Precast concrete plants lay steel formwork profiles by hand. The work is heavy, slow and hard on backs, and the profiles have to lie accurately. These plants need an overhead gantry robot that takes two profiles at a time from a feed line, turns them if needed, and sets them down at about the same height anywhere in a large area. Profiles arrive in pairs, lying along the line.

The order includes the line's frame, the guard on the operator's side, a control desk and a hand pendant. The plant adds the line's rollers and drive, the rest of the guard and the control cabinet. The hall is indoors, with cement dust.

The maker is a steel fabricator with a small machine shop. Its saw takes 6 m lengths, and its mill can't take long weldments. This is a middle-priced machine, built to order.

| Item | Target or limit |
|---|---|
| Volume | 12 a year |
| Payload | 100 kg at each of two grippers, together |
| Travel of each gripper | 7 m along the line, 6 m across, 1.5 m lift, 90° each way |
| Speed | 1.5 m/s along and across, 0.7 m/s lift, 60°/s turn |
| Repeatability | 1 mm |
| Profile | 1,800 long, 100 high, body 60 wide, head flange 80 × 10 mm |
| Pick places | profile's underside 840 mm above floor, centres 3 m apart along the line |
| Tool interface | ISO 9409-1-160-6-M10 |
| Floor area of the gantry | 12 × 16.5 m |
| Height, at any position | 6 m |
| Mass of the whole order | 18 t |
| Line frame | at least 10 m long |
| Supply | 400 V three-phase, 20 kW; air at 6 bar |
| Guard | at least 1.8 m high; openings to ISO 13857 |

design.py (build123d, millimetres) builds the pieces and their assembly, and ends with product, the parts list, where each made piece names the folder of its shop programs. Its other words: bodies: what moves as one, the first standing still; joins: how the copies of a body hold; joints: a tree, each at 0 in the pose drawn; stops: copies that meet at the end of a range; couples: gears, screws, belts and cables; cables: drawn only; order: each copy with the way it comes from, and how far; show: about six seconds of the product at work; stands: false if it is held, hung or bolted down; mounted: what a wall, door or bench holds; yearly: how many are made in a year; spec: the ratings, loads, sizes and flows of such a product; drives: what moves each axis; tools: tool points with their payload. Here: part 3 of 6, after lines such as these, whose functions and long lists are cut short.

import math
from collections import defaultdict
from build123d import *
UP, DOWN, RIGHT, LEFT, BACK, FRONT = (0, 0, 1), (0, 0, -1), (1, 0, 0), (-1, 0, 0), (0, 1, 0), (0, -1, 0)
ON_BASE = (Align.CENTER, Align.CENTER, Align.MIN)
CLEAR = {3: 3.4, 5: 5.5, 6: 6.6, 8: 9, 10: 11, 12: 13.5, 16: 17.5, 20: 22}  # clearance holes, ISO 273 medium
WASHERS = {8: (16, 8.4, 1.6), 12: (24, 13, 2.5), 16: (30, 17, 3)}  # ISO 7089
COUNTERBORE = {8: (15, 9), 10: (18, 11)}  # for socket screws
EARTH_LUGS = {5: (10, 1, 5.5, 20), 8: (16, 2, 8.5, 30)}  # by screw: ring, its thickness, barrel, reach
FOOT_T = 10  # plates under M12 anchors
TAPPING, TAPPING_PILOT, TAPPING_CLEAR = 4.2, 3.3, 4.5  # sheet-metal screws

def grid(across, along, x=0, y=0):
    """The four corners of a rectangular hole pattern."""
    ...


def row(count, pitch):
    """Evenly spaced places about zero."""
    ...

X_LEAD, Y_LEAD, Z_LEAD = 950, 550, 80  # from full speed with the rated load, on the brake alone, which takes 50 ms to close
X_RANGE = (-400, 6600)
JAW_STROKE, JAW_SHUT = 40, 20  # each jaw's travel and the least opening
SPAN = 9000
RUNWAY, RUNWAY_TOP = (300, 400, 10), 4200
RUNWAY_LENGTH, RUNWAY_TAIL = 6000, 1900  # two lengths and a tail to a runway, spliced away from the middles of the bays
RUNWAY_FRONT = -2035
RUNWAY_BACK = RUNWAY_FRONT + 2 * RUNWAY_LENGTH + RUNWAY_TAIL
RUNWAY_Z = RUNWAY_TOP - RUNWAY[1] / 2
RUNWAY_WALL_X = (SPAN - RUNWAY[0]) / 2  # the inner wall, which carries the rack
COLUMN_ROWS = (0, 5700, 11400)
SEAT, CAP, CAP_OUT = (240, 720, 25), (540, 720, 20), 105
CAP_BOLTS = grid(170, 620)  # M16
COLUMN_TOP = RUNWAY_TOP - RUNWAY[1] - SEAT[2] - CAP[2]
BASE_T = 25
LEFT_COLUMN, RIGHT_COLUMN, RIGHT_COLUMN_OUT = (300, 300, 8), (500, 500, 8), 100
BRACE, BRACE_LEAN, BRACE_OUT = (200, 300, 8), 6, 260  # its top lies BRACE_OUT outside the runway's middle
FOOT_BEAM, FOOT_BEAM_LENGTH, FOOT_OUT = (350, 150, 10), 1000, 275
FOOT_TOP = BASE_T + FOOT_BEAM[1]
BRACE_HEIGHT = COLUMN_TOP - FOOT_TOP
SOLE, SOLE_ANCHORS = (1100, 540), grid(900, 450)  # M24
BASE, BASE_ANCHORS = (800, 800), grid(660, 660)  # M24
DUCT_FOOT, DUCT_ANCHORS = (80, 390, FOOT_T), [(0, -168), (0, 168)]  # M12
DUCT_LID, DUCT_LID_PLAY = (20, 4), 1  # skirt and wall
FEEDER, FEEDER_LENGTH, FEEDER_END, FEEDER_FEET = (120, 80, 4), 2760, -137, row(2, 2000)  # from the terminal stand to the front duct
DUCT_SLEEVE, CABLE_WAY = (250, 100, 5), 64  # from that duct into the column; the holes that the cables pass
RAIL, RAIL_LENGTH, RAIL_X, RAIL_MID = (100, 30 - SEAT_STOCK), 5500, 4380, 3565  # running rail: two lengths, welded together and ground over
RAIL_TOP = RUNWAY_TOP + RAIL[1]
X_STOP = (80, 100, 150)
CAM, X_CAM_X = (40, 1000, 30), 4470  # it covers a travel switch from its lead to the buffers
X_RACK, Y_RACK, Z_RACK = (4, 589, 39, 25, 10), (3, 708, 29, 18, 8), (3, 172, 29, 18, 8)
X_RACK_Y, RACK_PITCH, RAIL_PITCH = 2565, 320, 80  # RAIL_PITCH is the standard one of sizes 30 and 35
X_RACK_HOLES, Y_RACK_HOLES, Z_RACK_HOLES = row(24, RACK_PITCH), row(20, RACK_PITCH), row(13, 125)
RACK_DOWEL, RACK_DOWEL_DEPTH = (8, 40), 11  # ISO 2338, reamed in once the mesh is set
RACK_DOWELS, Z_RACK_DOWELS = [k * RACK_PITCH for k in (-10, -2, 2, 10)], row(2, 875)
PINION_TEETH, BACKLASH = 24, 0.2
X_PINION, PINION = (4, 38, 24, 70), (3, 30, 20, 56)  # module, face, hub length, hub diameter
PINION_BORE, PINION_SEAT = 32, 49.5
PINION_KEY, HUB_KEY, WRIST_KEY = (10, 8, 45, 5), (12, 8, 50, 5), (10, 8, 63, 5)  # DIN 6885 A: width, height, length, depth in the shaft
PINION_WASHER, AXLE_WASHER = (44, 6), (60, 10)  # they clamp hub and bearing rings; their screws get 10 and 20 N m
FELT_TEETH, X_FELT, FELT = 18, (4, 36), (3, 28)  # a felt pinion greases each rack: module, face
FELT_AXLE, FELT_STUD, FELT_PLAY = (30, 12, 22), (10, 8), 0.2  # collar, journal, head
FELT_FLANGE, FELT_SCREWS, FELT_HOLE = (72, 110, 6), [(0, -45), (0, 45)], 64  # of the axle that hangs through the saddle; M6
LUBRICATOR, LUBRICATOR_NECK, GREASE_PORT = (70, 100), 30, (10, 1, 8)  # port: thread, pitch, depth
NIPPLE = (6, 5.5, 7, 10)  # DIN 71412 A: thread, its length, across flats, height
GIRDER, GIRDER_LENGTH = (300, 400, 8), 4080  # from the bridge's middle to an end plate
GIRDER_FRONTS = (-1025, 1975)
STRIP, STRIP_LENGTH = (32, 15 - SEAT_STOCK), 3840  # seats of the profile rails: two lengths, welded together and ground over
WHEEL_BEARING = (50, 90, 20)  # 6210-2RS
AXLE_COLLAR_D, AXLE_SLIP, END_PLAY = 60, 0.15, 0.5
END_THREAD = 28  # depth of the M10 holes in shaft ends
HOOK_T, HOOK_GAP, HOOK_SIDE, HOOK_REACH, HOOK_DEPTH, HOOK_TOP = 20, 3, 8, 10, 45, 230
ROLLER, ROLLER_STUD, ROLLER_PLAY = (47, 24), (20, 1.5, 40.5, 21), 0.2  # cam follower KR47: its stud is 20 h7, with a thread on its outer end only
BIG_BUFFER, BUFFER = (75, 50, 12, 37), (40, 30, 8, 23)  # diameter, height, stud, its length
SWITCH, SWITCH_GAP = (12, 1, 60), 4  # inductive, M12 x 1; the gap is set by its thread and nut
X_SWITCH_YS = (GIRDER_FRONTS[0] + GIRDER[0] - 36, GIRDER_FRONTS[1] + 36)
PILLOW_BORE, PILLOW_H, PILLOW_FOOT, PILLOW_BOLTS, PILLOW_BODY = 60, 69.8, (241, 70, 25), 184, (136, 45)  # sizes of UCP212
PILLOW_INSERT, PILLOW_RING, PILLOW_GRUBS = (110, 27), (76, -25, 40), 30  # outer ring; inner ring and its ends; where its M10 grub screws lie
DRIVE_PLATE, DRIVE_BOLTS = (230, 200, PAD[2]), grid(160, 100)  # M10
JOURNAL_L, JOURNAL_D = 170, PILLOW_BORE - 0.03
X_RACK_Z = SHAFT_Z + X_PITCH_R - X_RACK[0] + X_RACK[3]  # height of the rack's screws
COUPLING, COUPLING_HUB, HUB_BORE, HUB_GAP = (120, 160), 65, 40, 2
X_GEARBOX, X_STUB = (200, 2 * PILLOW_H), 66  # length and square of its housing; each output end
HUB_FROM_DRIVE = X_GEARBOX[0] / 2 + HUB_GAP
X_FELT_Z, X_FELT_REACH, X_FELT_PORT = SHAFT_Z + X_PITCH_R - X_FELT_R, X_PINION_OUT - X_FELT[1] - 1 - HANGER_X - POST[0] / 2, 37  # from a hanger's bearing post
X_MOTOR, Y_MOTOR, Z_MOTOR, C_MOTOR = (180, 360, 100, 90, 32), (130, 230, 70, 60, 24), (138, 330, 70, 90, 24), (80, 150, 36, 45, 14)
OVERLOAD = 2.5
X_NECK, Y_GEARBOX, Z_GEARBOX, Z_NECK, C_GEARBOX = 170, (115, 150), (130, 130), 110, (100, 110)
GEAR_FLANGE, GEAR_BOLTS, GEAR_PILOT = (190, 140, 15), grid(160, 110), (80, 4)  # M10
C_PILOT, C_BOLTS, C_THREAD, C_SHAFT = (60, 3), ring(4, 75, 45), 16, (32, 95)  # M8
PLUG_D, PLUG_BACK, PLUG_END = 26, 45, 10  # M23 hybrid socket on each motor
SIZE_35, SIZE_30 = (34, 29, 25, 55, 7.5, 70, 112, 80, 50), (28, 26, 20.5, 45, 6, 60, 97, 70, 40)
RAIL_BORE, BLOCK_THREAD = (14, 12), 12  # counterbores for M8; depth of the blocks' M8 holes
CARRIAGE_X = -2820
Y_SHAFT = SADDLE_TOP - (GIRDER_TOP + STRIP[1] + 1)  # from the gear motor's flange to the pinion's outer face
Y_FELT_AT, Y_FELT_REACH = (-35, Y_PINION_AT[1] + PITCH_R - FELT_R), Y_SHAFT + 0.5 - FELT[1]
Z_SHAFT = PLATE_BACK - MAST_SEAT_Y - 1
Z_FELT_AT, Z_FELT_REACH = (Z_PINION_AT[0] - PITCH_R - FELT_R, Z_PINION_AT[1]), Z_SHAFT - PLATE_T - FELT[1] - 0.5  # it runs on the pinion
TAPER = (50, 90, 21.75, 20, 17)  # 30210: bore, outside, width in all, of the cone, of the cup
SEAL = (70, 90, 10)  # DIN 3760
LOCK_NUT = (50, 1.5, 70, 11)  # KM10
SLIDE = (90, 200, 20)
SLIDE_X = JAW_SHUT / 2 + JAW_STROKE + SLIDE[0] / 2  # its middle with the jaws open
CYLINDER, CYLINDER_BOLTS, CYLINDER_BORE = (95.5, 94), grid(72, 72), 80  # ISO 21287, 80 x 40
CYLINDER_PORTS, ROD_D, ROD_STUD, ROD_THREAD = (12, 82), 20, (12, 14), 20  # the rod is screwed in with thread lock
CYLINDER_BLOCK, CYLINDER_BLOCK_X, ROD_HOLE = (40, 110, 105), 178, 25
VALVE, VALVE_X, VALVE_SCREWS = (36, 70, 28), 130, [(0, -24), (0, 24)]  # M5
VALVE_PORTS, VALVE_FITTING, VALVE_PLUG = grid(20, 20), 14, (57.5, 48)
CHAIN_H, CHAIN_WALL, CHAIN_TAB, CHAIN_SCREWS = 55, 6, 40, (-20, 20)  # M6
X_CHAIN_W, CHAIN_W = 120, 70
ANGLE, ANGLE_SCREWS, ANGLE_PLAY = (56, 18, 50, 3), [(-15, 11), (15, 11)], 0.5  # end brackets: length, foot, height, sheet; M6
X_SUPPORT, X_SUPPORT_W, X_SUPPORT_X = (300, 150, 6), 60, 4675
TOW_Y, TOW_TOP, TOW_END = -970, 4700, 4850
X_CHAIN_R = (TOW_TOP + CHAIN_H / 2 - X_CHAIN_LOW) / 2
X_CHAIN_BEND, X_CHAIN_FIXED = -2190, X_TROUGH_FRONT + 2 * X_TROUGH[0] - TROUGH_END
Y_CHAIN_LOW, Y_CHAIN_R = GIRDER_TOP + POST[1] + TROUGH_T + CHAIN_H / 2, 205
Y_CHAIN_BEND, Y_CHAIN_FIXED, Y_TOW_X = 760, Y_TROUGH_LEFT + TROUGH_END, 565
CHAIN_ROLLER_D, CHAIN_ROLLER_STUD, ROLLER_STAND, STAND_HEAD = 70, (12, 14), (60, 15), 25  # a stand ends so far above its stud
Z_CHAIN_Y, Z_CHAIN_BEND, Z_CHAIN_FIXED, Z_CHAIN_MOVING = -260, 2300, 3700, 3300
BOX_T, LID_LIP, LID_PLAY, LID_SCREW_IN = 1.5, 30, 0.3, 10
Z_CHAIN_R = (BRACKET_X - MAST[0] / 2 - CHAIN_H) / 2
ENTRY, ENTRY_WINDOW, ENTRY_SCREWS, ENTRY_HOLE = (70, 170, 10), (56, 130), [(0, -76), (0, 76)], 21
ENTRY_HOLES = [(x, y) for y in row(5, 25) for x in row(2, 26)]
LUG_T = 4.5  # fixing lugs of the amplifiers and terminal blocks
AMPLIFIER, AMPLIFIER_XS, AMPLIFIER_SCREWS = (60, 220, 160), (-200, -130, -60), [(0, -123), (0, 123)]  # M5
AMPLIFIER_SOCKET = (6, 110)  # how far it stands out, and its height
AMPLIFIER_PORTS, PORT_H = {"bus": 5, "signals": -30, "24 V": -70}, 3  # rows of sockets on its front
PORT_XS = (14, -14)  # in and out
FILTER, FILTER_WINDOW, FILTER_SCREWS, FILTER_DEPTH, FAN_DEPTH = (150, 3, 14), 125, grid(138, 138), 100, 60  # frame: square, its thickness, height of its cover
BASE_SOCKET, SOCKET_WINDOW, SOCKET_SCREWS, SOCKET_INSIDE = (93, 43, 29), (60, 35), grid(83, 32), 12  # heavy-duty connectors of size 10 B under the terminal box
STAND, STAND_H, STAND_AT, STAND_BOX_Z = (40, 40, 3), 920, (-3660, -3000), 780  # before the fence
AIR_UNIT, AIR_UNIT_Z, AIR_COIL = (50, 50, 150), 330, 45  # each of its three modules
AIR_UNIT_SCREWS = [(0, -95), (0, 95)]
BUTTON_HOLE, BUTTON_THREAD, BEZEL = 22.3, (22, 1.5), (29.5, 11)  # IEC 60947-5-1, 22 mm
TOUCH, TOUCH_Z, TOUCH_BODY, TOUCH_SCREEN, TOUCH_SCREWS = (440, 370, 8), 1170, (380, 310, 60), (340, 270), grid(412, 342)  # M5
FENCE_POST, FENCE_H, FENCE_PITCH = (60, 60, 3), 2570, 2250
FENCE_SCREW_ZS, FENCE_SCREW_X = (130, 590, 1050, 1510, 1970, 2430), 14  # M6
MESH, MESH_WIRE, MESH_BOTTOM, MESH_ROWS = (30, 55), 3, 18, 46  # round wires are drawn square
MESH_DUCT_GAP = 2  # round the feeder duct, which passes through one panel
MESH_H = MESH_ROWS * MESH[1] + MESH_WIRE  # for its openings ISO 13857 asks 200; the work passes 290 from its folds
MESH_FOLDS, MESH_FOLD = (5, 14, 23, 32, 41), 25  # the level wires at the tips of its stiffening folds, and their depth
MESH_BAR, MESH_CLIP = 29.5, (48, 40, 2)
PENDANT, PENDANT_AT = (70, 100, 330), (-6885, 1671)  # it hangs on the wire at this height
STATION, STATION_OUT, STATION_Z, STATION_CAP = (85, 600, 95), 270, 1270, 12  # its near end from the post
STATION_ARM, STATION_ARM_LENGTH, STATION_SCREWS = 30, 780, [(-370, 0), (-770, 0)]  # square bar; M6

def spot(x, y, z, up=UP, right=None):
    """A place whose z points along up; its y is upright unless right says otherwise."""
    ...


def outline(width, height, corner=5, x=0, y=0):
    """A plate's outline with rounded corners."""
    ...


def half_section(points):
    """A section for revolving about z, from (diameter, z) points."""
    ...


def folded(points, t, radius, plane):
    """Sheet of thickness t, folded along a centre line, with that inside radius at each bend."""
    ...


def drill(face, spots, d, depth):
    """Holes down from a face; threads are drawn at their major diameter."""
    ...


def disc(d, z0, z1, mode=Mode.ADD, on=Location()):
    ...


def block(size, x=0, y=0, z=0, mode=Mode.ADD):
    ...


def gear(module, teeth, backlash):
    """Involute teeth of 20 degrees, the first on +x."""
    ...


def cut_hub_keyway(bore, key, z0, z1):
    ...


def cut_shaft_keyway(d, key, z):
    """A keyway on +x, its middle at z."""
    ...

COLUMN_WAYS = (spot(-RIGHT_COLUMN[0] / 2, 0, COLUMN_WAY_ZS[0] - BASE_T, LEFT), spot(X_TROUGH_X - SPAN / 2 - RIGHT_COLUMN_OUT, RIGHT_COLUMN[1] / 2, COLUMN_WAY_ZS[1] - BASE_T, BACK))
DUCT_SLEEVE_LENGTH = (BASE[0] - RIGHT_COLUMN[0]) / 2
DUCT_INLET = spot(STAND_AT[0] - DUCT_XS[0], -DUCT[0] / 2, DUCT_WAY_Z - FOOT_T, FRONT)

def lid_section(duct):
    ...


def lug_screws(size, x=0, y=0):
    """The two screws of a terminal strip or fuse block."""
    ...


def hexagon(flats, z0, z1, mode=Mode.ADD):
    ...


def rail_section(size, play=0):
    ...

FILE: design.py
def make_profile_rail(size, length, holes):
    with BuildPart() as part:
        extrude(rail_section(size), length / 2, both=True)
        with Locations([(x, 0, size[1]) for x in holes]):
            CounterBoreHole(CLEAR[8] / 2, RAIL_BORE[0] / 2, RAIL_BORE[1], size[1])
    return part.part


def make_rail_block(size):
    high, gap, wide, length, steel, square = size[3:]
    with BuildPart() as part:
        block((steel, wide, high - gap), z=gap)
        chamfer(part.edges().filter_by(Axis.X).group_by(Axis.Z)[-1], 1)
        block((length, wide - 2, high - gap - 2), z=gap)  # end caps with their scrapers and oil wicks
        disc(NIPPLE[0], 0, NIPPLE[3], on=spot(length / 2, 0, high - 8, RIGHT))  # grease nipple
        extrude(rail_section(size, 0.15), length, both=True, mode=Mode.SUBTRACT)
        drill(Pos(Z=high), grid(square, square), 8, BLOCK_THREAD)
    return part.part


def make_ball_bearing_inner():
    bore, _, wide = WHEEL_BEARING
    with BuildPart() as part:
        revolve(half_section([(bore, 0), (63, 0), (63, 5), (74, 8), (74, wide - 8), (63, wide - 5), (63, wide), (bore, wide)]), Axis.Z)
    return part.part


def make_ball_bearing_outer():
    _, outside, wide = WHEEL_BEARING
    with BuildPart() as part:
        revolve(half_section([(78, 0), (outside, 0), (outside, wide), (78, wide), (78, wide - 1), (63.1, wide - 1), (63.1, wide - 4.95), (74.1, wide - 7.95), (74.1, 7.95), (63.1, 4.95), (63.1, 1), (78, 1)]), Axis.Z)
    return part.part


def make_taper_cup():
    with BuildPart() as part:
        revolve(half_section([(73.5, 0), (TAPER[1], 0), (TAPER[1], TAPER[4]), (83.3, TAPER[4])]), Axis.Z)
    return part.part


def make_taper_cone():
    """The inner ring with its rollers, drawn as their envelope."""
    bore, _, high, wide, cup = TAPER
    with BuildPart() as part:
        revolve(half_section([(bore, high - wide), (62, high - wide), (62, 3), (75.13, 3), (83.2, cup), (68, high - 2), (68, high), (bore, high)]), Axis.Z)
    return part.part


def make_shaft_seal():
    bore, outside, wide = SEAL
    with BuildPart() as part:
        revolve(half_section([(bore + 1, 0), (outside, 0), (outside, wide), (outside - 4, wide), (outside - 4, 2), (bore + 5, 2), (bore + 5, wide - 2), (bore, wide - 3), (bore, wide - 4), (bore + 1, wide - 6)]), Axis.Z)
    return part.part


def make_lock_nut():
    bore, _, outside, high = LOCK_NUT
    with BuildPart() as part:
        revolve(half_section([(bore, 0), (61, 0), (outside, 2.5), (outside, high), (bore, high)]), Axis.Z)
        with PolarLocations(outside / 2, 4):
            Box(5, 6, high, align=ON_BASE, mode=Mode.SUBTRACT)
    return part.part


def make_pillow_block():
    """With the insert's outer ring. Its foot lies on z = 0, the shaft along y."""
    (length, wide, foot), (d, body) = PILLOW_FOOT, PILLOW_BODY
    axis = spot(0, 0, PILLOW_H, FRONT)
    with BuildPart() as part:
        extrude(outline(length, wide, 20), foot)
        with BuildSketch(Plane.XZ):
            with Locations((0, PILLOW_H)):
                Circle(d / 2)
            Polygon((-d / 2 - 6, foot / 2), (d / 2 + 6, foot / 2), (d / 2, PILLOW_H), (-d / 2, PILLOW_H), align=None)
        extrude(amount=body / 2, both=True)
        disc(7, PILLOW_H, PILLOW_H + d / 2 + 7)  # grease nipple
        for side in (-1, 1):
            disc(PILLOW_INSERT[0], PILLOW_INSERT[1] / 2, wide, Mode.SUBTRACT, spot(0, 0, PILLOW_H, (0, side, 0)))
        disc(PILLOW_RING[0] + 0.1, -wide, wide, Mode.SUBTRACT, axis)
        disc(PILLOW_RING[0] + 16.1, -8.05, 8.05, Mode.SUBTRACT, axis)
        with BuildSketch():
            with Locations([(x, 0) for x in row(2, PILLOW_BOLTS)]):
                SlotOverall(25, 20)
        extrude(amount=foot, mode=Mode.SUBTRACT)
    return part.part


GRUB_SEATS = [Rot(0, 0, turn) * spot(PILLOW_RING[0] / 2, 0, PILLOW_GRUBS, RIGHT) for turn in (-60, 60)]
GRUB_L = (PILLOW_RING[0] - PILLOW_BORE) / 2


def make_pillow_ring():
    """The inner ring with its balls, drawn as their envelope."""
    with BuildPart() as part:
        disc(*PILLOW_RING)
        disc(PILLOW_RING[0] + 16, -8, 8)
        disc(PILLOW_BORE, *PILLOW_RING[1:], Mode.SUBTRACT)
        for seat in GRUB_SEATS:
            drill(seat, [(0, 0)], 10, 2 * GRUB_L)
    return part.part


def make_grub_screw():
    with BuildPart() as part:
        revolve(half_section([(0, -GRUB_L), (7, -GRUB_L), (10, 1.5 - GRUB_L), (10, 0), (0, 0)]), Axis.Z)
        hexagon(5, -4, 0, Mode.SUBTRACT)
    return part.part


def make_roller_stud():
    d, _, length, thread = ROLLER_STUD
    with BuildPart() as part:
        revolve(half_section([(0, length), (d, length), (d, length - thread), (d - 0.01, length - thread), (d - 0.01, 0), (36, 0), (36, -3), (28, -3), (28, 1 - ROLLER[1]), (36, 1 - ROLLER[1]), (36, -1 - ROLLER[1]), (0, -1 - ROLLER[1])]), Axis.Z)
        hexagon(10, -1 - ROLLER[1], 7 - ROLLER[1], Mode.SUBTRACT)
    return part.part


def make_roller_ring():
    d, wide = ROLLER
    with BuildPart() as part:
        revolve(half_section([(36.1, -1), (d, -1), (d, -1 - wide), (36.1, -1 - wide), (36.1, 1.05 - wide), (28.1, 1.05 - wide), (28.1, -3.05), (36.1, -3.05)]), Axis.Z)
    return part.part


def make_coupling():
    """The keyed hub lies on z = 0. Hubs, claws and spider are drawn as one"""
    (d, length), hub = COUPLING, COUPLING_HUB
    with BuildPart() as part:
        revolve(half_section([(HUB_BORE + 2, 0), (d - 2, 0), (d, 1), (d, hub), (d - 4, hub), (d - 4, length - hub), (d, length - hub), (d, length - 1), (d - 2, length),
                              (JOURNAL_D + 2, length), (JOURNAL_D, length - 1), (JOURNAL_D, hub), (HUB_BORE, hub), (HUB_BORE, 1)]), Axis.Z)
        cut_hub_keyway(HUB_BORE, HUB_KEY, 0, hub)
        drill(spot(d / 2, 0, length / 2, RIGHT), grid(0.7 * d, length - hub), COUNTERBORE[10][0], d / 3)  # the hubs' clamp screws
    return part.part


def make_felt_pinion(size):
    module, face = size
    with BuildPart() as part:
        extrude(gear(module, FELT_TEETH, 2 * BACKLASH), face, dir=UP)
        disc(FELT_AXLE[1] + 0.1, 0, face, Mode.SUBTRACT)
    return part.part


def add_felt_journal(reach, size, head_t):
    """The grease goes through the axle into the felt, which begins so far from z = 0."""
    (collar, journal, head), end = FELT_AXLE, reach + size[1] + FELT_PLAY
    revolve(half_section([(0, 0), (collar, 0), (collar, reach - FELT_PLAY), (journal, reach - FELT_PLAY), (journal, end), (head, end), (head, end + head_t), (0, end + head_t)]), Axis.Z)


PORT_BOSS = GREASE_PORT[2] + 4
GREASE_PORTS = {"X": spot(0, -FELT_AXLE[0] / 2, X_FELT_PORT, FRONT), "Y": spot(0, 0, -FELT_FLANGE[2] - PORT_BOSS, DOWN), "Z": Pos(Z=Z_FELT_REACH + FELT[1] + FELT_PLAY + PORT_BOSS)}


def make_x_felt_axle():
    with BuildPart() as part:
        add_felt_journal(X_FELT_REACH, X_FELT, 3)
        disc(FELT_STUD[0], -FELT_STUD[1], 0)
        disc(FELT_AXLE[2] - 4, -FELT_AXLE[0] / 2, 0, on=GREASE_PORTS["X"])
        drill(GREASE_PORTS["X"], [(0, 0)], GREASE_PORT[0], GREASE_PORT[2] + 2)
    return part.part


def make_y_felt_axle():
    t = FELT_FLANGE[2]
    with BuildPart() as part:
        add_felt_journal(Y_FELT_REACH, FELT, 3)
        extrude(outline(*FELT_FLANGE[:2], 10), -t)
        disc(FELT_AXLE[2], -t - PORT_BOSS, -t)
        drill(Location(), FELT_SCREWS, CLEAR[6], t)
        drill(GREASE_PORTS["Y"], [(0, 0)], GREASE_PORT[0], GREASE_PORT[2] + 2)
    return part.part


def make_z_felt_axle():
    with BuildPart() as part:
        add_felt_journal(Z_FELT_REACH, FELT, PORT_BOSS)
        disc(FELT_STUD[0], -FELT_STUD[1], 0)
        drill(GREASE_PORTS["Z"], [(0, 0)], GREASE_PORT[0], GREASE_PORT[2] + 2)
    return part.part


def make_lubricator():
    (d, length), neck, (thread, _, deep) = LUBRICATOR, LUBRICATOR_NECK, GREASE_PORT
    with BuildPart() as part:
        revolve(half_section([(0, -deep), (thread, -deep), (thread, 0), (16, 0), (16, neck), (d, neck + 20), (d, neck + length - 3), (d - 6, neck + length), (0, neck + length)]), Axis.Z)
    return part.part


def make_grease_nipple():
    d, thread, flats, high = NIPPLE
    with BuildPart() as part:
        revolve(half_section([(0, -thread), (d, -thread), (d, 0), (5, 3), (5, high - 5), (6.5, high - 3), (4, high), (0, high)]), Axis.Z)
        hexagon(flats, 0, 3)
    return part.part


def make_chain_roller(chain_w, reach):
    """Its middle lies so far from its stand, which is z = 0."""
    half = chain_w / 2 + 5
    with BuildPart() as part:
        disc(CHAIN_ROLLER_D, reach - half, reach + half)
        chamfer(part.edges().filter_by(GeomType.CIRCLE), 1)
        disc(20.1, reach - half, reach + half, Mode.SUBTRACT)
    return part.part


def make_chain_roller_axle(chain_w, reach):
    half, (d, length) = chain_w / 2 + 5.2, CHAIN_ROLLER_STUD
    with BuildPart() as part:
        revolve(half_section([(0, -length), (d, -length), (d, 0), (26, 0), (26, reach - half), (20, reach - half), (20, reach + half), (26, reach + half), (26, reach + half + 4), (0, reach + half + 4)]), Axis.Z)
        hexagon(10, reach + half - 4, reach + half + 4, Mode.SUBTRACT)
    return part.part


# ======================================== bought: drives ========================================
def make_motor_case(size):
    """Flange on z = 0; stator, then brake, then the encoder's cover; the socket stands on +x and opens to +z."""
    flange, length, rotor, iron, shaft = size
    stack = 0.62 * length
    with BuildPart() as part:
        extrude(outline(flange, flange, 0.08 * flange), 12)
        with BuildSketch(Plane.XY.offset(12)) as frame:
            Rectangle(flange, flange)
            chamfer(frame.vertices(), 0.18 * flange)
        extrude(amount=stack - 12)
        revolve(half_section([(0, stack), (0.96 * flange, stack), (0.96 * flange, length - 32), (0.84 * flange, length - 32), (0.84 * flange, length - 3), (0.84 * flange - 6, length), (0, length)]), Axis.Z)
        block((1.6 * PLUG_D, PLUG_D + 2, PLUG_D), x=flange / 2, z=length - PLUG_BACK - PLUG_D)
        disc(PLUG_D, length - PLUG_BACK - PLUG_D / 2, length - PLUG_END, on=Pos(flange / 2 + PLUG_D / 2, 0))
        disc(shaft + 0.1, 0, length - 12, Mode.SUBTRACT)
        disc(rotor + 1, 29.9, 30.1 + iron, Mode.SUBTRACT)
        disc(0.7 * flange + 1, stack + 9.5, stack + 16.5, Mode.SUBTRACT)
        disc(0.5 * flange + 1, length - 22.5, length - 19.5, Mode.SUBTRACT)
    return part.part


def make_motor_rotor(size, reach):
    """Shaft with magnets, brake disc and encoder disc; its end reaches into the reducer."""
    flange, length, rotor, iron, shaft = size
    with BuildPart() as part:
        disc(shaft, -reach, length - 14)
        disc(rotor, 30, 30 + iron)
        disc(0.7 * flange, 0.62 * length + 10, 0.62 * length + 16)
        disc(0.5 * flange, length - 22, length - 20)
    return part.part


CARRIER = (84, 30, 70)  # the planet carrier in a flanged reducer: diameter, from, to
C_CARRIER, SUN = (66, 20, 55), 20  # the rotor's end runs so deep in a carrier
BEVEL_WHEEL, OUTPUT_D = (104, 20), 40
X_ROTOR_REACH, Z_ROTOR_REACH = X_NECK - BEVEL_WHEEL[0] / 2 - 1, Z_NECK - BEVEL_WHEEL[0] / 2 - 1
Y_ROTOR_REACH, C_ROTOR_REACH = Y_GEARBOX[1] - CARRIER[2] + SUN, C_GEARBOX[1] - C_CARRIER[2] + SUN
X_MOTOR_SEAT = spot(0, X_NECK, 0, BACK, UP)
Z_MOTOR_SEAT = spot(0, Z_NECK, Z_GEARBOX[1], BACK, LEFT)


def make_x_reducer_case():
    """The output runs along x; the face toward -y is screwed on."""
    length, square = X_GEARBOX
    along = spot(0, 0, 0, RIGHT)
    with BuildPart() as part:
        Box(length, square, square)
        chamfer(part.edges().filter_by(Axis.X), 8)
        disc(square - 20, -X_NECK, 0, on=X_MOTOR_SEAT)
        extrude(X_MOTOR_SEAT * outline(X_MOTOR[0], X_MOTOR[0], 14), -16)
        disc(OUTPUT_D + 0.1, -length, length, Mode.SUBTRACT, along)
        disc(BEVEL_WHEEL[0] + 1, -BEVEL_WHEEL[1] - 0.1, BEVEL_WHEEL[1] + 0.1, Mode.SUBTRACT, along)
        disc(X_MOTOR[4] + 0.1, -X_NECK, 0, Mode.SUBTRACT, X_MOTOR_SEAT)
        drill(spot(0, -square / 2, 0, FRONT), DRIVE_BOLTS, 10, 20)
    return part.part


X_KEY_AT = HUB_FROM_DRIVE + X_STUB / 2


def make_x_reducer_output():
    reach = X_GEARBOX[0] / 2 + X_STUB
    with BuildPart() as part:
        disc(OUTPUT_D, -reach, reach)
        disc(BEVEL_WHEEL[0], -BEVEL_WHEEL[1], BEVEL_WHEEL[1])
        for side in (-1, 1):
            cut_shaft_keyway(OUTPUT_D, HUB_KEY, side * X_KEY_AT)
    return part.part


def add_gear_flange():
    extrude(outline(*GEAR_FLANGE[:2], 12), GEAR_FLANGE[2])
    disc(GEAR_PILOT[0] - 0.03, -GEAR_PILOT[1], 0)
    drill(Pos(Z=GEAR_FLANGE[2]), GEAR_BOLTS, CLEAR[10], GEAR_FLANGE[2])


def make_y_reducer_case():
    d, length = Y_GEARBOX
    with BuildPart() as part:
        add_gear_flange()
        disc(d, GEAR_FLANGE[2], length)
        extrude(Pos(Z=length) * outline(Y_MOTOR[0], Y_MOTOR[0], 10), -30)
        disc(OUTPUT_D + 0.1, -GEAR_PILOT[1], CARRIER[1], Mode.SUBTRACT)
        disc(CARRIER[0] + 1, CARRIER[1] - 0.1, CARRIER[2] + 0.1, Mode.SUBTRACT)
        disc(Y_MOTOR[4] + 0.1, CARRIER[2], length, Mode.SUBTRACT)
    return part.part


def make_z_reducer_case():
    square, axis = Z_GEARBOX
    with BuildPart() as part:
        add_gear_flange()
        disc(Y_GEARBOX[0], GEAR_FLANGE[2], axis)
        extrude(Pos(Z=axis) * outline(square, square, 10), square / 2, both=True)
        disc(square - 20, -Z_NECK, 0, on=Z_MOTOR_SEAT)
        extrude(Z_MOTOR_SEAT * outline(Z_MOTOR[0], Z_MOTOR[0], 10), -20)
        disc(OUTPUT_D + 0.1, -GEAR_PILOT[1], axis, Mode.SUBTRACT)
        disc(BEVEL_WHEEL[0] + 1, axis - BEVEL_WHEEL[1] - 0.1, axis + BEVEL_WHEEL[1] + 0.1, Mode.SUBTRACT)
        disc(Z_MOTOR[4] + 0.1, -Z_NECK, 0, Mode.SUBTRACT, Z_MOTOR_SEAT)
    return part.part


def reducer_output(reach, wheel, sun=0):
    """A keyed shaft for a pinion whose outer face lies reach below the flange."""
    shoulder = PINION[1] + PINION[2] - reach
    with BuildPart() as part:
        disc(PINION_BORE - 0.01, shoulder - PINION_SEAT, shoulder)
        disc(OUTPUT_D, shoulder, wheel[1])
        disc(*wheel)
        if sun:
            disc(sun + 0.5, wheel[2] - SUN - 0.5, wheel[2], Mode.SUBTRACT)
        cut_shaft_keyway(PINION_BORE, PINION_KEY, shoulder - PINION_SEAT / 2)
        drill(spot(0, 0, shoulder - PINION_SEAT, DOWN), [(0, 0)], 10, END_THREAD)
    return part.part


def make_y_reducer_output():
    return reducer_output(Y_SHAFT, CARRIER, Y_MOTOR[4])


def make_z_reducer_output():
    return reducer_output(Z_SHAFT, (BEVEL_WHEEL[0], Z_GEARBOX[1] - BEVEL_WHEEL[1], Z_GEARBOX[1] + BEVEL_WHEEL[1]))


C_KEY_AT = 4 + WRIST_KEY[2] / 2 - C_SHAFT[1]


def make_c_reducer_case():
    d, length = C_GEARBOX
    with BuildPart() as part:
        disc(d, 0, length)
        disc(C_PILOT[0] - 0.03, -C_PILOT[1], 0)
        extrude(Pos(Z=length) * outline(C_MOTOR[0], C_MOTOR[0], 6), -20)
        disc(C_SHAFT[0] + 0.1, -C_PILOT[1], C_CARRIER[1], Mode.SUBTRACT)
        disc(C_CARRIER[0] + 1, C_CARRIER[1] - 0.1, C_CARRIER[2] + 0.1, Mode.SUBTRACT)
        disc(C_MOTOR[4] + 0.1, C_CARRIER[2], length, Mode.SUBTRACT)
        drill(spot(0, 0, 0, DOWN), C_BOLTS, 8, C_THREAD)
    return part.part


def make_c_reducer_output():
    with BuildPart() as part:
        disc(C_SHAFT[0] - 0.02, -C_SHAFT[1], C_CARRIER[1])
        disc(*C_CARRIER)
        disc(C_MOTOR[4] + 0.5, C_CARRIER[2] - SUN - 0.5, C_CARRIER[2], Mode.SUBTRACT)
        cut_shaft_keyway(C_SHAFT[0], WRIST_KEY, C_KEY_AT)
    return part.part


PISTON_T, CYLINDER_WALL = 24, 15

def make_cylinder_body():
    """Its front face is z = 0; the push-in fittings stand on +y."""
    square, length = CYLINDER
    with BuildPart() as part:
        extrude(outline(square, square, 8), length)
        for z in CYLINDER_PORTS:
            disc(13, 0, 16, on=spot(0, square / 2, z, BACK))
        disc(CYLINDER_BORE, CYLINDER_WALL, CYLINDER_WALL + PISTON_T + JAW_STROKE, Mode.SUBTRACT)
        disc(ROD_D + 0.1, 0, CYLINDER_WALL, Mode.SUBTRACT)
        drill(spot(0, 0, 0, DOWN), CYLINDER_BOLTS, 10, 20)
    return part.part


ROD_OUT = CYLINDER_BLOCK_X + CYLINDER_BLOCK[0] / 2 - SLIDE_X - SLIDE[0] / 2


def make_cylinder_rod():
    piston = CYLINDER_WALL + JAW_STROKE
    with BuildPart() as part:
        disc(ROD_STUD[0], -ROD_OUT - ROD_STUD[1], -ROD_OUT)
        disc(ROD_D, -ROD_OUT, piston)
        disc(CYLINDER_BORE - 0.1, piston, piston + PISTON_T)
    return part.part


def make_valve():
    wide, length, high = VALVE
    with BuildPart() as part:
        block(VALVE)
        for side in (-1, 1):
            block((wide - 8, 45, high - 4), y=side * (length + 45) / 2, z=2)  # coils
            block((20, 22, 22), y=side * (length + 45) / 2, z=high - 2)  # their plugs
        for x, y in [(0, 0), *VALVE_PORTS]:
            disc(12, high, high + VALVE_FITTING, on=Pos(x, y))
        drill(Pos(Z=high), VALVE_SCREWS, CLEAR[5], high)
    return part.part


def make_air_unit():
    """From right to left: shut-off valve, filter regulator, dump valve with its pressure switch."""
    wide, deep, high = AIR_UNIT
    with BuildPart() as part:
        block((STAND[0] - 6, high + 70, 3))
        block((3 * wide, wide, deep), z=3)
        disc(40, -high / 2, high / 2, on=spot(0, 0, 3 + deep / 2, BACK))  # bowl and knob
        disc(42, deep, deep + 20)  # gauge
        disc(36, 0, wide / 2 + 25, on=spot(wide, 0, 3 + deep / 2, BACK))  # the shut-off's knob, which takes a padlock
        block((30, AIR_COIL, 30), x=-wide, y=(wide + AIR_COIL) / 2, z=deep / 2 - 12)  # coil and plug
        disc(22, 0, high / 2, on=spot(-wide, 0, 3 + deep / 2, FRONT))  # silencer
        drill(Pos(Z=3), AIR_UNIT_SCREWS, CLEAR[6], 3)
    return part.part


def make_chain_angle():
    length, foot, high, t = ANGLE
    with BuildPart() as part:
        extrude(folded([(t / 2, high), (t / 2, t / 2), (foot, t / 2)], t, 1, Plane.YZ), length / 2, both=True)
        drill(Pos(Z=t), ANGLE_SCREWS, CLEAR[6], t)
    return part.part


def make_energy_chain(wide, radius, fixed, moving, plate):
    """The bend turns about z on the -x side; the fixed run lies at -y, the moving run at +y, each as long as its end's screws lie from the bend."""
    def along(s):
        if s < 0:
            return Vector(-s, -radius)
        turn = min(s / radius, math.pi)
        return Vector(s - turn * radius - radius * math.sin(turn), -radius * math.cos(turn))

    start, end = CHAIN_TAB - fixed, math.pi * radius + moving - CHAIN_TAB
    count = round((end - start) / min(radius * 0.65, 95))
    pitch, skin = (end - start) / count, (CHAIN_H - CHAIN_WALL) / 2

    def beside(s, off):
        way = (along(s + 0.5) - along(s - 0.5)).normalized()
        return along(s) + Vector(-way.Y, way.X) * off

    def strip(s0, s1, off0, off1):
        return Face(Wire.make_polygon([beside(s0, off0), beside(s1, off0), beside(s1, off1), beside(s0, off1)]))

    pins, edge = [start + k * pitch for k in range(count + 1)], CHAIN_H / 2
    notched = [(start - 1.5 * CHAIN_TAB, edge), *[(s + d, edge - (0 if d else 9)) for s in pins for d in (-6, 0, 6)], (end + 1.5 * CHAIN_TAB, edge)]
    cheek = Face(Wire.make_polygon([beside(s, off) for s, off in notched] + [beside(s, -off) for s, off in notched[::-1]]))
    bars = [strip(s + pitch / 2 - 11, s + pitch / 2 + 11, side * (edge - 2), side * (edge - CHAIN_WALL)) for s in pins[:-1] for side in (-1, 1)]
    x, y = {"fixed": (fixed, -radius - skin), "moving": (moving, radius + skin)}[plate]
    with BuildPart() as ends:
        with Locations((x, y)):
            Box(CHAIN_TAB, CHAIN_WALL, wide - 2 * CHAIN_WALL)
        drill(spot(x, y + CHAIN_WALL / 2, 0, BACK), [(0, z) for z in CHAIN_SCREWS], CLEAR[6], CHAIN_WALL)
    cheeks = [Solid.extrude(Pos(Z=z) * cheek, (0, 0, CHAIN_WALL)) for z in (-wide / 2, wide / 2 - CHAIN_WALL)]
    rungs = [Solid.extrude(Pos(Z=CHAIN_WALL - wide / 2) * bar, (0, 0, wide - 2 * CHAIN_WALL)) for bar in bars]
    return cheeks[0].fuse(cheeks[1], *rungs, *ends.solids())


def make_runway_chain():
    return make_energy_chain(X_CHAIN_W, X_CHAIN_R, X_CHAIN_FIXED - X_CHAIN_BEND, TOW_Y - X_CHAIN_BEND, "fixed")


def make_girder_chain():
    return make_energy_chain(CHAIN_W, Y_CHAIN_R, Y_CHAIN_BEND - Y_CHAIN_FIXED, Y_CHAIN_BEND - CARRIAGE_X - Y_TOW_X, "fixed")


def make_mast_chain():
    return make_energy_chain(CHAIN_W, Z_CHAIN_R, Z_CHAIN_FIXED - Z_CHAIN_BEND, Z_CHAIN_MOVING - Z_CHAIN_BEND, "moving")


# ======================================== bought: electrics and guards ========================================
def make_travel_switch():
    """Its sensing face is z = 0."""
    d, _, length = SWITCH
    with BuildPart() as part:
        disc(d, 0, length - 10)
        hexagon(d + 2, length - 10, length)
    return part.part


def make_amplifier():
    wide, high, deep = AMPLIFIER
    with BuildPart() as part:
        block((wide, high + 40, LUG_T))
        block(AMPLIFIER)
        for x in row(4, 6):  # heat sink
            block((3, high, 45), x=x, z=8, mode=Mode.SUBTRACT)
        block((22, high + 2 * AMPLIFIER_SOCKET[0], 45), z=AMPLIFIER_SOCKET[1] - 22.5)  # the motor's socket below, the DC link's above
        for name, y in AMPLIFIER_PORTS.items():
            for x in (0,) if name == "signals" else PORT_XS:
                block((16, 14, PORT_H), x, y, deep)
        block((30, 60, 3), y=50, z=deep)  # display
        drill(Pos(Z=LUG_T), AMPLIFIER_SCREWS, CLEAR[5], LUG_T)
    return part.part


def make_terminal_block(size, poles):
    """Terminals or fuse holders on their rail."""
    length, wide, high = size
    pitch = (length - 8) / poles
    with BuildPart() as part:
        block((length + 30, 20, LUG_T))
        block(size)
        drill(Pos(Z=high), [(x, y) for x in row(poles, pitch) for y in (-12, 12)], min(5, 0.6 * pitch), 8)
        drill(Pos(Z=LUG_T), lug_screws(size), CLEAR[5], LUG_T)
    return part.part


def add_filter_frame():
    square, t, high = FILTER
    extrude(outline(square, square, 6), t)
    extrude(outline(FILTER_WINDOW + 3, FILTER_WINDOW + 3, 6), high)
    extrude(outline(FILTER_WINDOW - 9, FILTER_WINDOW - 9, 3), high - t, mode=Mode.SUBTRACT)
    drill(Pos(Z=t), FILTER_SCREWS, TAPPING_CLEAR, t)


def make_filter_fan():
    # The filter mat and the fan's blades aren't drawn
    inside = FILTER_WINDOW - 3
    with BuildPart() as part:
        add_filter_frame()
        for x in row(8, 14):  # louvres
            block((9, inside - 10, FILTER[2]), x=x, mode=Mode.SUBTRACT)
        extrude(outline(inside, inside, 6), -FAN_DEPTH)
        disc(inside - 8, -FAN_DEPTH, 0, Mode.SUBTRACT)
        disc(45, -FAN_DEPTH, -FAN_DEPTH / 2)
        for size in ((inside - 2, 6, 4), (6, inside - 2, 4)):
            block(size, z=-FAN_DEPTH)
    return part.part


def make_outlet_filter():
    """A hood that is shut above and open at its sides."""
    _, t, high = FILTER
    with BuildPart() as part:
        add_filter_frame()
        for size in ((FILTER_WINDOW + 4, FILTER_WINDOW - 20), (FILTER_WINDOW - 20, FILTER_WINDOW + 4)):
            block((*size, high - 2 * t), z=t, mode=Mode.SUBTRACT)
    return part.part


def make_base_socket():
    length, wide, high = BASE_SOCKET
    with BuildPart() as part:
        extrude(outline(length, wide, 4), 3)
        extrude(outline(length - 20, wide, 4), high)
        extrude(outline(SOCKET_WINDOW[0] - 2, SOCKET_WINDOW[1] - 2, 3), -SOCKET_INSIDE)
        drill(Pos(Z=high), [(x, y) for x in row(5, 10) for y in row(2, 12)], 4, 15)
        drill(Pos(Z=3), SOCKET_SCREWS, TAPPING_CLEAR, 3)
    return part.part


def make_cable_entry():
    with BuildPart() as part:
        extrude(outline(*ENTRY[:2], 8), 3)
        extrude(outline(ENTRY[0] - 6, ENTRY_WINDOW[1] + 6, 8), ENTRY[2])
        drill(Pos(Z=ENTRY[2]), ENTRY_HOLES, ENTRY_HOLE, ENTRY[2])
        drill(Pos(Z=3), ENTRY_SCREWS, TAPPING_CLEAR, 3)
    return part.part


def make_push_button():
    with BuildPart() as part:
        revolve(half_section([(0, -14), (BUTTON_THREAD[0], -14), (BUTTON_THREAD[0], 0), (BEZEL[0], 0), (BEZEL[0] - 2, BEZEL[1]), (23, BEZEL[1]), (23, BEZEL[1] - 1), (0, BEZEL[1] - 1)]), Axis.Z)
    return part.part


def make_key_switch():
    with BuildPart() as part:
        add(make_push_button())
        extrude(outline(2.5, 20, 1), BEZEL[1] + 22)
    return part.part


def add_mushroom():
    revolve(half_section([(0, 0), (BEZEL[0], 0), (BEZEL[0], BEZEL[1]), (24, BEZEL[1]), (24, 20), (40, 22), (40, 32), (28, 39), (0, 39)]), Axis.Z)


def make_stop_button():
    with BuildPart() as part:
        add_mushroom()
        disc(BUTTON_THREAD[0], -14, 0)
    return part.part


def make_contact_block():
    """With the fixing ring, which bears on z = 0."""
    with BuildPart() as part:
        disc(BEZEL[0], -16, 0)
        block((30, 40, 32), z=-48)
        disc(BUTTON_THREAD[0], -14, 0, Mode.SUBTRACT)
    return part.part


def make_touch_panel():
    with BuildPart() as part:
        extrude(outline(*TOUCH[:2], 8), TOUCH[2])
        block(TOUCH_BODY, z=-TOUCH_BODY[2])
        block((TOUCH_SCREEN[0] + 3, TOUCH_SCREEN[1] + 3, 2), z=TOUCH[2] - 2, mode=Mode.SUBTRACT)
        drill(spot(0, 0, 0, DOWN), TOUCH_SCREWS, 5, 7)
    return part.part


def make_touch_screen():
    with BuildPart() as part:
        block((*TOUCH_SCREEN, 2))
    return part.part


PENDANT_FACE = spot(-PENDANT[0], 0, -70, LEFT)


def make_pendant():
    """Its hook lies on the wire at the origin, its magnetic back on the mesh; the keys face -x."""
    deep, wide, high = PENDANT
    with BuildPart() as part:
        with BuildSketch(Plane.YZ) as shape:
            Polygon((-wide / 2, -20), (-wide / 2, -150), (-wide / 3, -180), (-wide / 3, -high), (wide / 3, -high), (wide / 3, -180), (wide / 2, -150), (wide / 2, -20), align=None)
            fillet(shape.vertices(), 18)
        extrude(amount=-deep)
        fillet(part.faces().sort_by(Axis.X)[0].edges(), 8)
        extrude(folded([(-6, -30), (-6, 2), (MESH_WIRE + 4, 2), (MESH_WIRE + 4, -18)], 4, 1, Plane.XZ), 12, both=True)
        disc(20, -high - 30, -high, on=Pos(-deep / 2, 0))
    return part.part


def make_pendant_keys():
    with BuildPart() as part:
        extrude(outline(40, 170, 8, y=-135), 2)
        with Locations([(x, -135 + y, 2) for x in row(2, 18) for y in row(6, 26)]):
            Cylinder(6, 2, align=ON_BASE)
    return part.part


def make_mushroom():
    with BuildPart() as part:
        add_mushroom()
    return part.part


STATION_FACE = spot(-STATION[0] + 28, -STATION_OUT - STATION[1] / 2, STATION[2] - 40 - 28, (-1, 0, 1), FRONT)
STATION_BACK, STATION_THREAD = spot(0, 0, 0, RIGHT), 14


def station_section(at):
    deep, _, high = STATION
    with BuildSketch(Plane.XZ.offset(at)) as shape:
        Polygon((0, -40), (0, high - 40), (56 - deep, high - 40), (-deep, high - 96), (-deep, -40), align=None)
        fillet(shape.vertices(), 6)
    return shape.sketch


def make_button_station():
    """Its back lies on x = 0; it runs toward -y from the post at the origin."""
    with BuildPart() as part:
        extrude(station_section(STATION_OUT + STATION_CAP), STATION[1] - 2 * STATION_CAP, dir=FRONT)
        drill(STATION_BACK, STATION_SCREWS, 6, STATION_THREAD)
    return part.part


def make_station_cap():
    with BuildPart() as part:
        extrude(station_section(0), STATION_CAP, dir=FRONT)
    return part.part


def make_station_button():
    with BuildPart() as part:
        disc(BEZEL[0], 0, BEZEL[1])
        chamfer(part.edges().group_by(Axis.Z)[-1], 2)
    return part.part


def make_mesh_panel(width, turn=0):
    """Welded mesh of that clear width between two edge bars, which are turned back by an angle at a corner."""
    columns, wires = round((width - MESH_WIRE) / MESH[0]), row(MESH_ROWS + 1, MESH[1])
    pitch = (width - MESH_WIRE) / columns

    def band(first, last):
        """The flat or sloping stretch between two level wires."""
        start, end = (MESH_FOLD * (k in MESH_FOLDS) for k in (first, last))
        low, high = wires[first] - MESH_WIRE / 2 * (first == 0), wires[last] + MESH_WIRE / 2 * (last == MESH_ROWS)

        def frame(across, along, x, y):
            a, b, c, d = [(u, v, start + (end - start) * (v - low) / (high - low)) for u, v in grid(across, along, x, y)]
            return Wire.make_polygon([a, c, d, b])

        openings = [frame(pitch - MESH_WIRE, MESH[1] - MESH_WIRE, x, y + MESH[1] / 2) for x in row(columns, pitch) for y in wires[first:last]]
        return Solid.extrude(Face(frame(width, high - low, 0, (low + high) / 2), openings), (0, 0, MESH_WIRE))

    edges = sorted({0, MESH_ROWS, *(k + step for k in MESH_FOLDS for step in (-1, 0, 1))})
    bands = [band(*pair) for pair in zip(edges, edges[1:])]
    with BuildPart() as bars:
        for side in (1, -1):
            edge = Pos(side * width / 2, 0) * Rot(0, side * turn, 0)
            if turn:
                with Locations(edge * Rot(0, -side * turn / 2, 0) * Pos(Z=MESH_WIRE / 2)):
                    Box(MESH_WIRE, MESH_H, MESH_WIRE - 1)
            with Locations(edge * Pos(side * MESH_BAR / 2, 0)):
                Box(MESH_BAR, MESH_H, MESH_WIRE, align=ON_BASE)
            drill(edge * Pos(side * (FENCE_POST[0] / 2 - FENCE_SCREW_X), -MESH_BOTTOM - MESH_H / 2, MESH_WIRE), [(0, z) for z in FENCE_SCREW_ZS], CLEAR[6], MESH_WIRE)
    return bands[0].fuse(*bands[1:], *bars.solids())


def make_duct_panel():
    """A mesh panel, cut out round the feeder duct and its lid."""
    panel, (wide, _, wall) = make_mesh_panel(FENCE_PITCH - FENCE_POST[0]), lid_section(FEEDER)
    high = FOOT_T + FEEDER[1] + wall + MESH_DUCT_GAP - MESH_BOTTOM
    with BuildPart() as part:
        add(panel)
        with Locations((sum(FENCE_FRONT_XS) / 2 - STAND_AT[0], -MESH_H / 2)):
            Box(wide + 2 * MESH_DUCT_GAP, 2 * high, 4 * MESH_WIRE, mode=Mode.SUBTRACT)
    return part.part


def make_mesh_clip():
    """It lies on a panel's edge bar, and reaches along x over the first wire."""
    with BuildPart() as part:
        extrude(outline(*MESH_CLIP[:2], 4, x=MESH_CLIP[0] / 2 - FENCE_SCREW_X + 1), MESH_CLIP[2])
        disc(CLEAR[6], 0, MESH_CLIP[2], Mode.SUBTRACT)
    return part.part


# ======================================== where each copy goes, and in what order ========================================
PLACES, BODIES = defaultdict(list), defaultdict(list)
JOINS, JOINTS, COUPLES, STOPS, DRIVES, TOOLS, MOUNTED = [], [], [], [], [], [], []


class Stage:
    """A run of assembly steps. Places and directions are given in its own frame."""

    def __init__(self, body, frame=Location()):
        self.body, self.frame, self.steps = body, frame, []

    def sub(self, frame=Location(), body=None):
        return Stage(body or self.body, self.frame * frame)

    def point(self, *at):
        return [round(v, 3) for v in (self.frame * Pos(*at)).position]

    def way(self, direction):
        return [round(v, 5) for v in (self.frame * Pos(Vector(direction).normalized())).position - self.frame.position]

    def copy(self, piece, place=Location(), body=None):
        PLACES[piece].append(self.frame * place)
        name = f"{piece}-{len(PLACES[piece])}"
        BODIES[body or self.body].append(name)
        return name

    def step(self, names, way=UP, travel=300, path=None):
        self.steps.append({"put": list(names), **({"path": path} if path else {"from": self.way(way), "travel": travel})})
        return names

    def put(self, piece, place=Location(), way=UP, travel=300, body=None, **joins):
        """One copy; weld=[...], press=[...] and the like name what it is joined to."""
        name = self.copy(piece, place, body)
        self.step([name], way, travel)
        JOINS.extend([name, other, kind] for kind, others in joins.items() for other in others)
        return name

    def screw(self, piece, face, spots=((0, 0),), travel=80, aside=None):
        """Screws whose heads bear on a face; aside slides rail blocks off their holes, along the face's x."""
        names = self.step([self.copy(piece, face * Pos(*p)) for p in spots], Plane(face).z_dir, travel)
        if aside:
            self.steps[-1]["aside"] = {name: [v * shift for v in self.way(Plane(face).x_dir)] for name, shift in aside.items() if shift}
        return names

    def take(self, name, stage, way=UP, travel=500, path=None):
        """Brings in what was built aside."""
        self.steps.append({"group": name, "steps": stage.steps})
        self.step(["@" + name], way, travel, path)

    def joint(self, name, kind, on, at, axis, span=None, **more):
        """A joint that moves the body of the same name."""
        JOINTS.append({"name": name, "type": kind, "on": on, "moves": name, "at": self.point(*at), "axis": self.way(axis), **({"range": list(span)} if span else {}), **more})

    def via(self, *corners):
        """Corners of a cable's way: (x, y, z), or (x, y, z, radius)."""
        return [(self.body, (self.frame * Pos(*c[:3])).position, c[3] if len(c) > 3 else 0) for c in corners]

    def anchor(self, plate, size, face, spots):
        MOUNTED.extend([plate, *self.screw(f"Anchor M{size}", face, spots, 250)])


def tooth_way(rack, offset, radius, toward, along):
    """The direction of the pinion's first tooth, so that it lies in a gap of a rack whose middle is offset along it."""
    pitch = math.pi * rack[0]
    turn = ((offset + rack[1] * pitch / 2) % pitch - pitch / 2) / radius
    return Vector(toward) * math.cos(turn) + Vector(along) * math.sin(turn)


def key_place(d, key, z):
    return spot(d / 2 - key[3], 0, z, RIGHT, UP)


def geared(rotor, output, rotor_copy, output_copy, rating):
    COUPLES.append({"follows": rotor, "drive": output, "ratio": rating[1], "between": [rotor_copy, output_copy], "unit": True})


def drive(joint, by, rating, radius=None, speed=None, brake=True):
    """Motor torque through the reducer, and through the pinion where there is one; 3000 rpm at the motor."""
    torque = rating[0] * rating[1] * rating[2]
    rated = torque / radius * 1000 if radius else torque
    DRIVES.append({"joint": joint, "by": by, "rated": round(rated), "peak": round(OVERLOAD * rated), "speed": speed, "brake": brake})


def fit_pinion(stage, piece, shoulder, keyed):
    """Key, pinion, end washer and screw on a shaft end that runs along +z from its shoulder."""
    end = stage.sub(shoulder, keyed)
    end.put("Pinion key", key_place(PINION_BORE, PINION_KEY, PINION_SEAT / 2), RIGHT, 60)
    name = end.put(piece, travel=100)
    seat = PINION_SEAT + END_PLAY
    end.put("Pinion washer", Pos(Z=seat), travel=60)
    end.screw("Button screw M10x25 with thread lock", Pos(Z=seat + PINION_WASHER[1]))
    stage.steps += end.steps
    return name


def fit_earth_lug(stage, face):
    """A ring lug and its nut on a stud that is clinched into a sheet; face is the sheet's outside, pointing in."""
    stage.screw("Earth lug M5", face * Pos(Z=BOX_T), travel=20)
    stage.screw("Nut M5", face * Pos(Z=BOX_T + EARTH_LUGS[5][1]), travel=20)


def clinch_studs(stage, sheet, faces):
    for face in faces:
        stage.put("Clinch stud", face, -Plane(face).z_dir, 20, press=[sheet])


def under(tubes, *ends):
    """The lengths of a spliced beam that lie under a place or a stretch; tubes gives each one's ends."""
    return [name for name, span in tubes.items() if min(span) < max(ends) and max(span) > min(ends)]


def weld_seat(stage, tubes, axis, seat, strip, shoulder=0):
    """Two strips end to end, and two bars so far from their middle that a rail or rack is set against. Gives the strips."""
    foot, way, strips = seat * Pos(Z=-STRIP[1]), Plane(seat).z_dir, {}
    for side in (-1, 1):
        on = under(tubes, *((seat * Pos(x, 0)).position.dot(Vector(axis)) for x in (0, side * STRIP_LENGTH)))
        strips[side] = stage.put(strip, foot * Rot(0, 0, 180 * (side < 0)), way, weld=[*on, *strips.values()])
        if shoulder:
            stage.put("Shoulder bar", foot * Pos(side * STRIP_LENGTH / 2, shoulder) * Rot(0, 0, 180 * (shoulder < 0)), way, weld=on)
    return strips


def fit_rack(stage, piece, seat, size, holes, dowels, strips):
    _, _, square, _, screw = size
    way = Plane(seat).z_dir
    rack = stage.put(piece, seat, way)
    stage.screw({8: "Screw M8x30", 10: "Screw M10x40"}[screw], seat * Pos(Z=square - COUNTERBORE[screw][1]), [(x, 0) for x in holes])
    for x in dowels:
        stage.put("Rack dowel", seat * Pos(x, 0, -RACK_DOWEL_DEPTH), way, 80, press=[strips[math.copysign(1, x)]])
    return rack


def fit_rail(stage, piece, seat, size, holes, block_piece, block_xs, body):
    """A rail goes on with its two blocks, their nipples outward; they are slid aside for the screws under them."""
    blocks = [stage.copy(block_piece, seat * Pos(x, 0) * Rot(0, 0, turn), body) for x, turn in zip(block_xs, (180, 0))]
    stage.step([stage.copy(piece, seat), *blocks], Plane(seat).z_dir)
    covered = [h for h in holes if any(abs(h - x) < size[6] / 2 + NIPPLE[3] + RAIL_BORE[0] for x in block_xs)]
    screw, face = "Screw M8x30" if size == SIZE_35 else "Screw M8x25", seat * Pos(Z=size[1] - RAIL_BORE[1])
    stage.screw(screw, face, [(h, 0) for h in holes if h not in covered])
    stage.screw(screw, face, [(h, 0) for h in covered], aside=dict.fromkeys(blocks, 2 * RAIL_PITCH))


def fit_felt_pinion(stage, axis, name, face, reach, tooth, about, couple, **move):
    """A felt pinion whose axle stands on a face, and the cartridge that feeds it. couple: the joint that turns it, the ratio, and what it meshes with."""
    (driver, ratio, meets), at = couple, (face * Pos(Z=reach)).position
    _, felt = stage.step([stage.copy(f"{axis} felt axle", face), stage.copy(f"{axis} felt pinion", spot(*at, Plane(face).z_dir, tooth), name)], **move)
    if axis == "Y":
        stage.screw("Screw M6x16", face * spot(0, 0, -FELT_FLANGE[2], DOWN), FELT_SCREWS, 50)
    stage.screw("Lubricator", face * GREASE_PORTS[axis], travel=150 if axis == "X" else 40)
    stage.joint(name, "hinge", stage.body, at, about)
    COUPLES.append({"follows": name, "drive": driver, "ratio": ratio, "between": [felt, meets]})


def build_column(site, side, hand, k, y):
    leg = site.sub(spot(side * SPAN / 2, y, 0, UP, (side, 0, 0)))  # x points outward
    if side < 0:
        base = leg.put("Sole plate", Pos(FOOT_OUT, 0))
        foot = leg.put("Foot beam", Pos(FOOT_OUT, 0, BASE_T + FOOT_BEAM[1] / 2), weld=[base])
        middle = BRACE_OUT + BRACE_HEIGHT / 2 * math.tan(math.radians(BRACE_LEAN))
        legs = [leg.put("Left column", Pos(Z=FOOT_TOP), weld=[foot]),
                leg.put("Brace", Pos(middle, 0, FOOT_TOP + BRACE_HEIGHT / 2) * Rot(0, 0, 180) * Rot(0, BRACE_LEAN, 0), RIGHT, 600, weld=[foot])]
        anchors = [(FOOT_OUT + u, v) for u, v in SOLE_ANCHORS]
    else:
        base, axis = leg.put("Base plate", Pos(RIGHT_COLUMN_OUT, 0)), Pos(RIGHT_COLUMN_OUT, 0, BASE_T)
        legs = [leg.put("Cable column" if k == 1 else "Right column", axis, weld=[base])]
        anchors = [(RIGHT_COLUMN_OUT + u, v) for u, v in BASE_ANCHORS]
    leg.put("Cap plate", Pos(Z=COLUMN_TOP), weld=legs)
    if side > 0 and k == 1:
        leg.put("Duct sleeve", axis * Pos(-(RIGHT_COLUMN[0] + DUCT_SLEEVE_LENGTH) / 2, 0, DUCT_SLEEVE[1] / 2), LEFT, weld=[base, *legs])
        for face in COLUMN_WAYS:
            leg.put("Column grommet", axis * face, Plane(face).z_dir, 200, snap=legs)
    site.take(f"{hand} column {k}", leg)
    site.anchor(base, 24, leg.frame * Pos(Z=BASE_T), anchors)


def build_runway(site, side, hand):
    """Gives its rails, its rack and its stops."""
    beam, along, x = site.sub(), (0, side, 0), side * SPAN / 2
    tubes, rails, stops, start = {}, [], [], RUNWAY_FRONT
    for piece, length in (("Runway", RUNWAY_LENGTH), ("Runway", RUNWAY_LENGTH), ("Runway tail", RUNWAY_TAIL)):
        tubes[beam.put(piece, spot(x, start + length / 2, RUNWAY_Z, UP, along), BACK, weld=list(tubes)[-1:])] = (start, start + length)
        start += length
    for y in COLUMN_ROWS:
        beam.put("Runway seat", Pos(x, y, COLUMN_TOP + CAP[2]), DOWN, weld=under(tubes, y))
    for end, y in ((-1, RUNWAY_FRONT), (1, RUNWAY_BACK)):
        beam.put("Runway end", spot(x, y, RUNWAY_Z, (0, end, 0)), (0, end, 0), weld=under(tubes, y - end))
        on = under(tubes, RAIL_MID, RAIL_MID + end * RAIL_LENGTH)
        rails.append(beam.put("Running rail", spot(side * RAIL_X, RAIL_MID + end * RAIL_LENGTH / 2, RUNWAY_TOP, UP, along), weld=on + rails))
        reach = HOOK_T + BIG_BUFFER[1] + X_STOP[1] / 2
        at = GIRDER_FRONTS[0] + X_RANGE[0] - reach if end < 0 else GIRDER_FRONTS[1] + GIRDER[0] + X_RANGE[1] + reach
        stops.append(beam.put("Bridge stop", Pos(side * RAIL_X, at, RAIL_TOP), weld=rails[-1:]))
        if side > 0:
            trip = X_SWITCH_YS[end > 0] + X_RANGE[end > 0] - end * X_LEAD
            beam.put("Switch cam", Pos(X_CAM_X, trip + end * CAM[1] / 2, RUNWAY_TOP), weld=under(tubes, trip))
    seat = spot(side * (RUNWAY_WALL_X - STRIP[1]), X_RACK_Y, X_RACK_Z, (-side, 0, 0))
    strips = weld_seat(beam, tubes, BACK, seat, "Runway rack strip", X_RACK[2] - X_RACK[3])
    if side > 0:
        for y in X_SUPPORT_YS:
            beam.put("Runway trough support", spot(X_SUPPORT_X, y, RUNWAY_TOP + X_SUPPORT[1] / 2, UP, BACK), weld=under(tubes, y))
        for face in X_ROLLER_FACES:
            beam.put("Runway roller stand", face, weld=under(tubes, face.position.Y))
    site.take(f"{hand} runway", beam)
    for y in COLUMN_ROWS:
        site.screw("Washer M16", spot(x, y, COLUMN_TOP, DOWN), CAP_BOLTS)
        site.screw("Bolt M16x45", spot(x, y, COLUMN_TOP - WASHERS[16][2], DOWN), CAP_BOLTS)
    return rails, fit_rack(site, "Runway rack", seat, X_RACK, X_RACK_HOLES, RACK_DOWELS, strips), stops


def lay_duct(site, name, piece, place, section, feet, lid_piece, lid_xs):
    duct, lids = site.sub(place), site.sub(place)
    channel_copy = duct.put(piece, Pos(Z=FOOT_T))
    plates = [duct.put("Duct foot", Pos(x, 0), DOWN, weld=[channel_copy]) for x in feet]
    if piece == "Inlet duct":
        duct.put("Duct grommet", Pos(Z=FOOT_T) * DUCT_INLET, FRONT, 50, snap=[channel_copy])
    site.take(name, duct)
    for plate, x in zip(plates, feet):
        site.anchor(plate, 12, place * Pos(x, 0, FOOT_T), DUCT_ANCHORS)
    for x in lid_xs:
        lids.put(lid_piece, spot(x, 0, FOOT_T + section[1] + DUCT_LID[1], DOWN), travel=50, rests=[channel_copy])
    site.steps += lids.steps
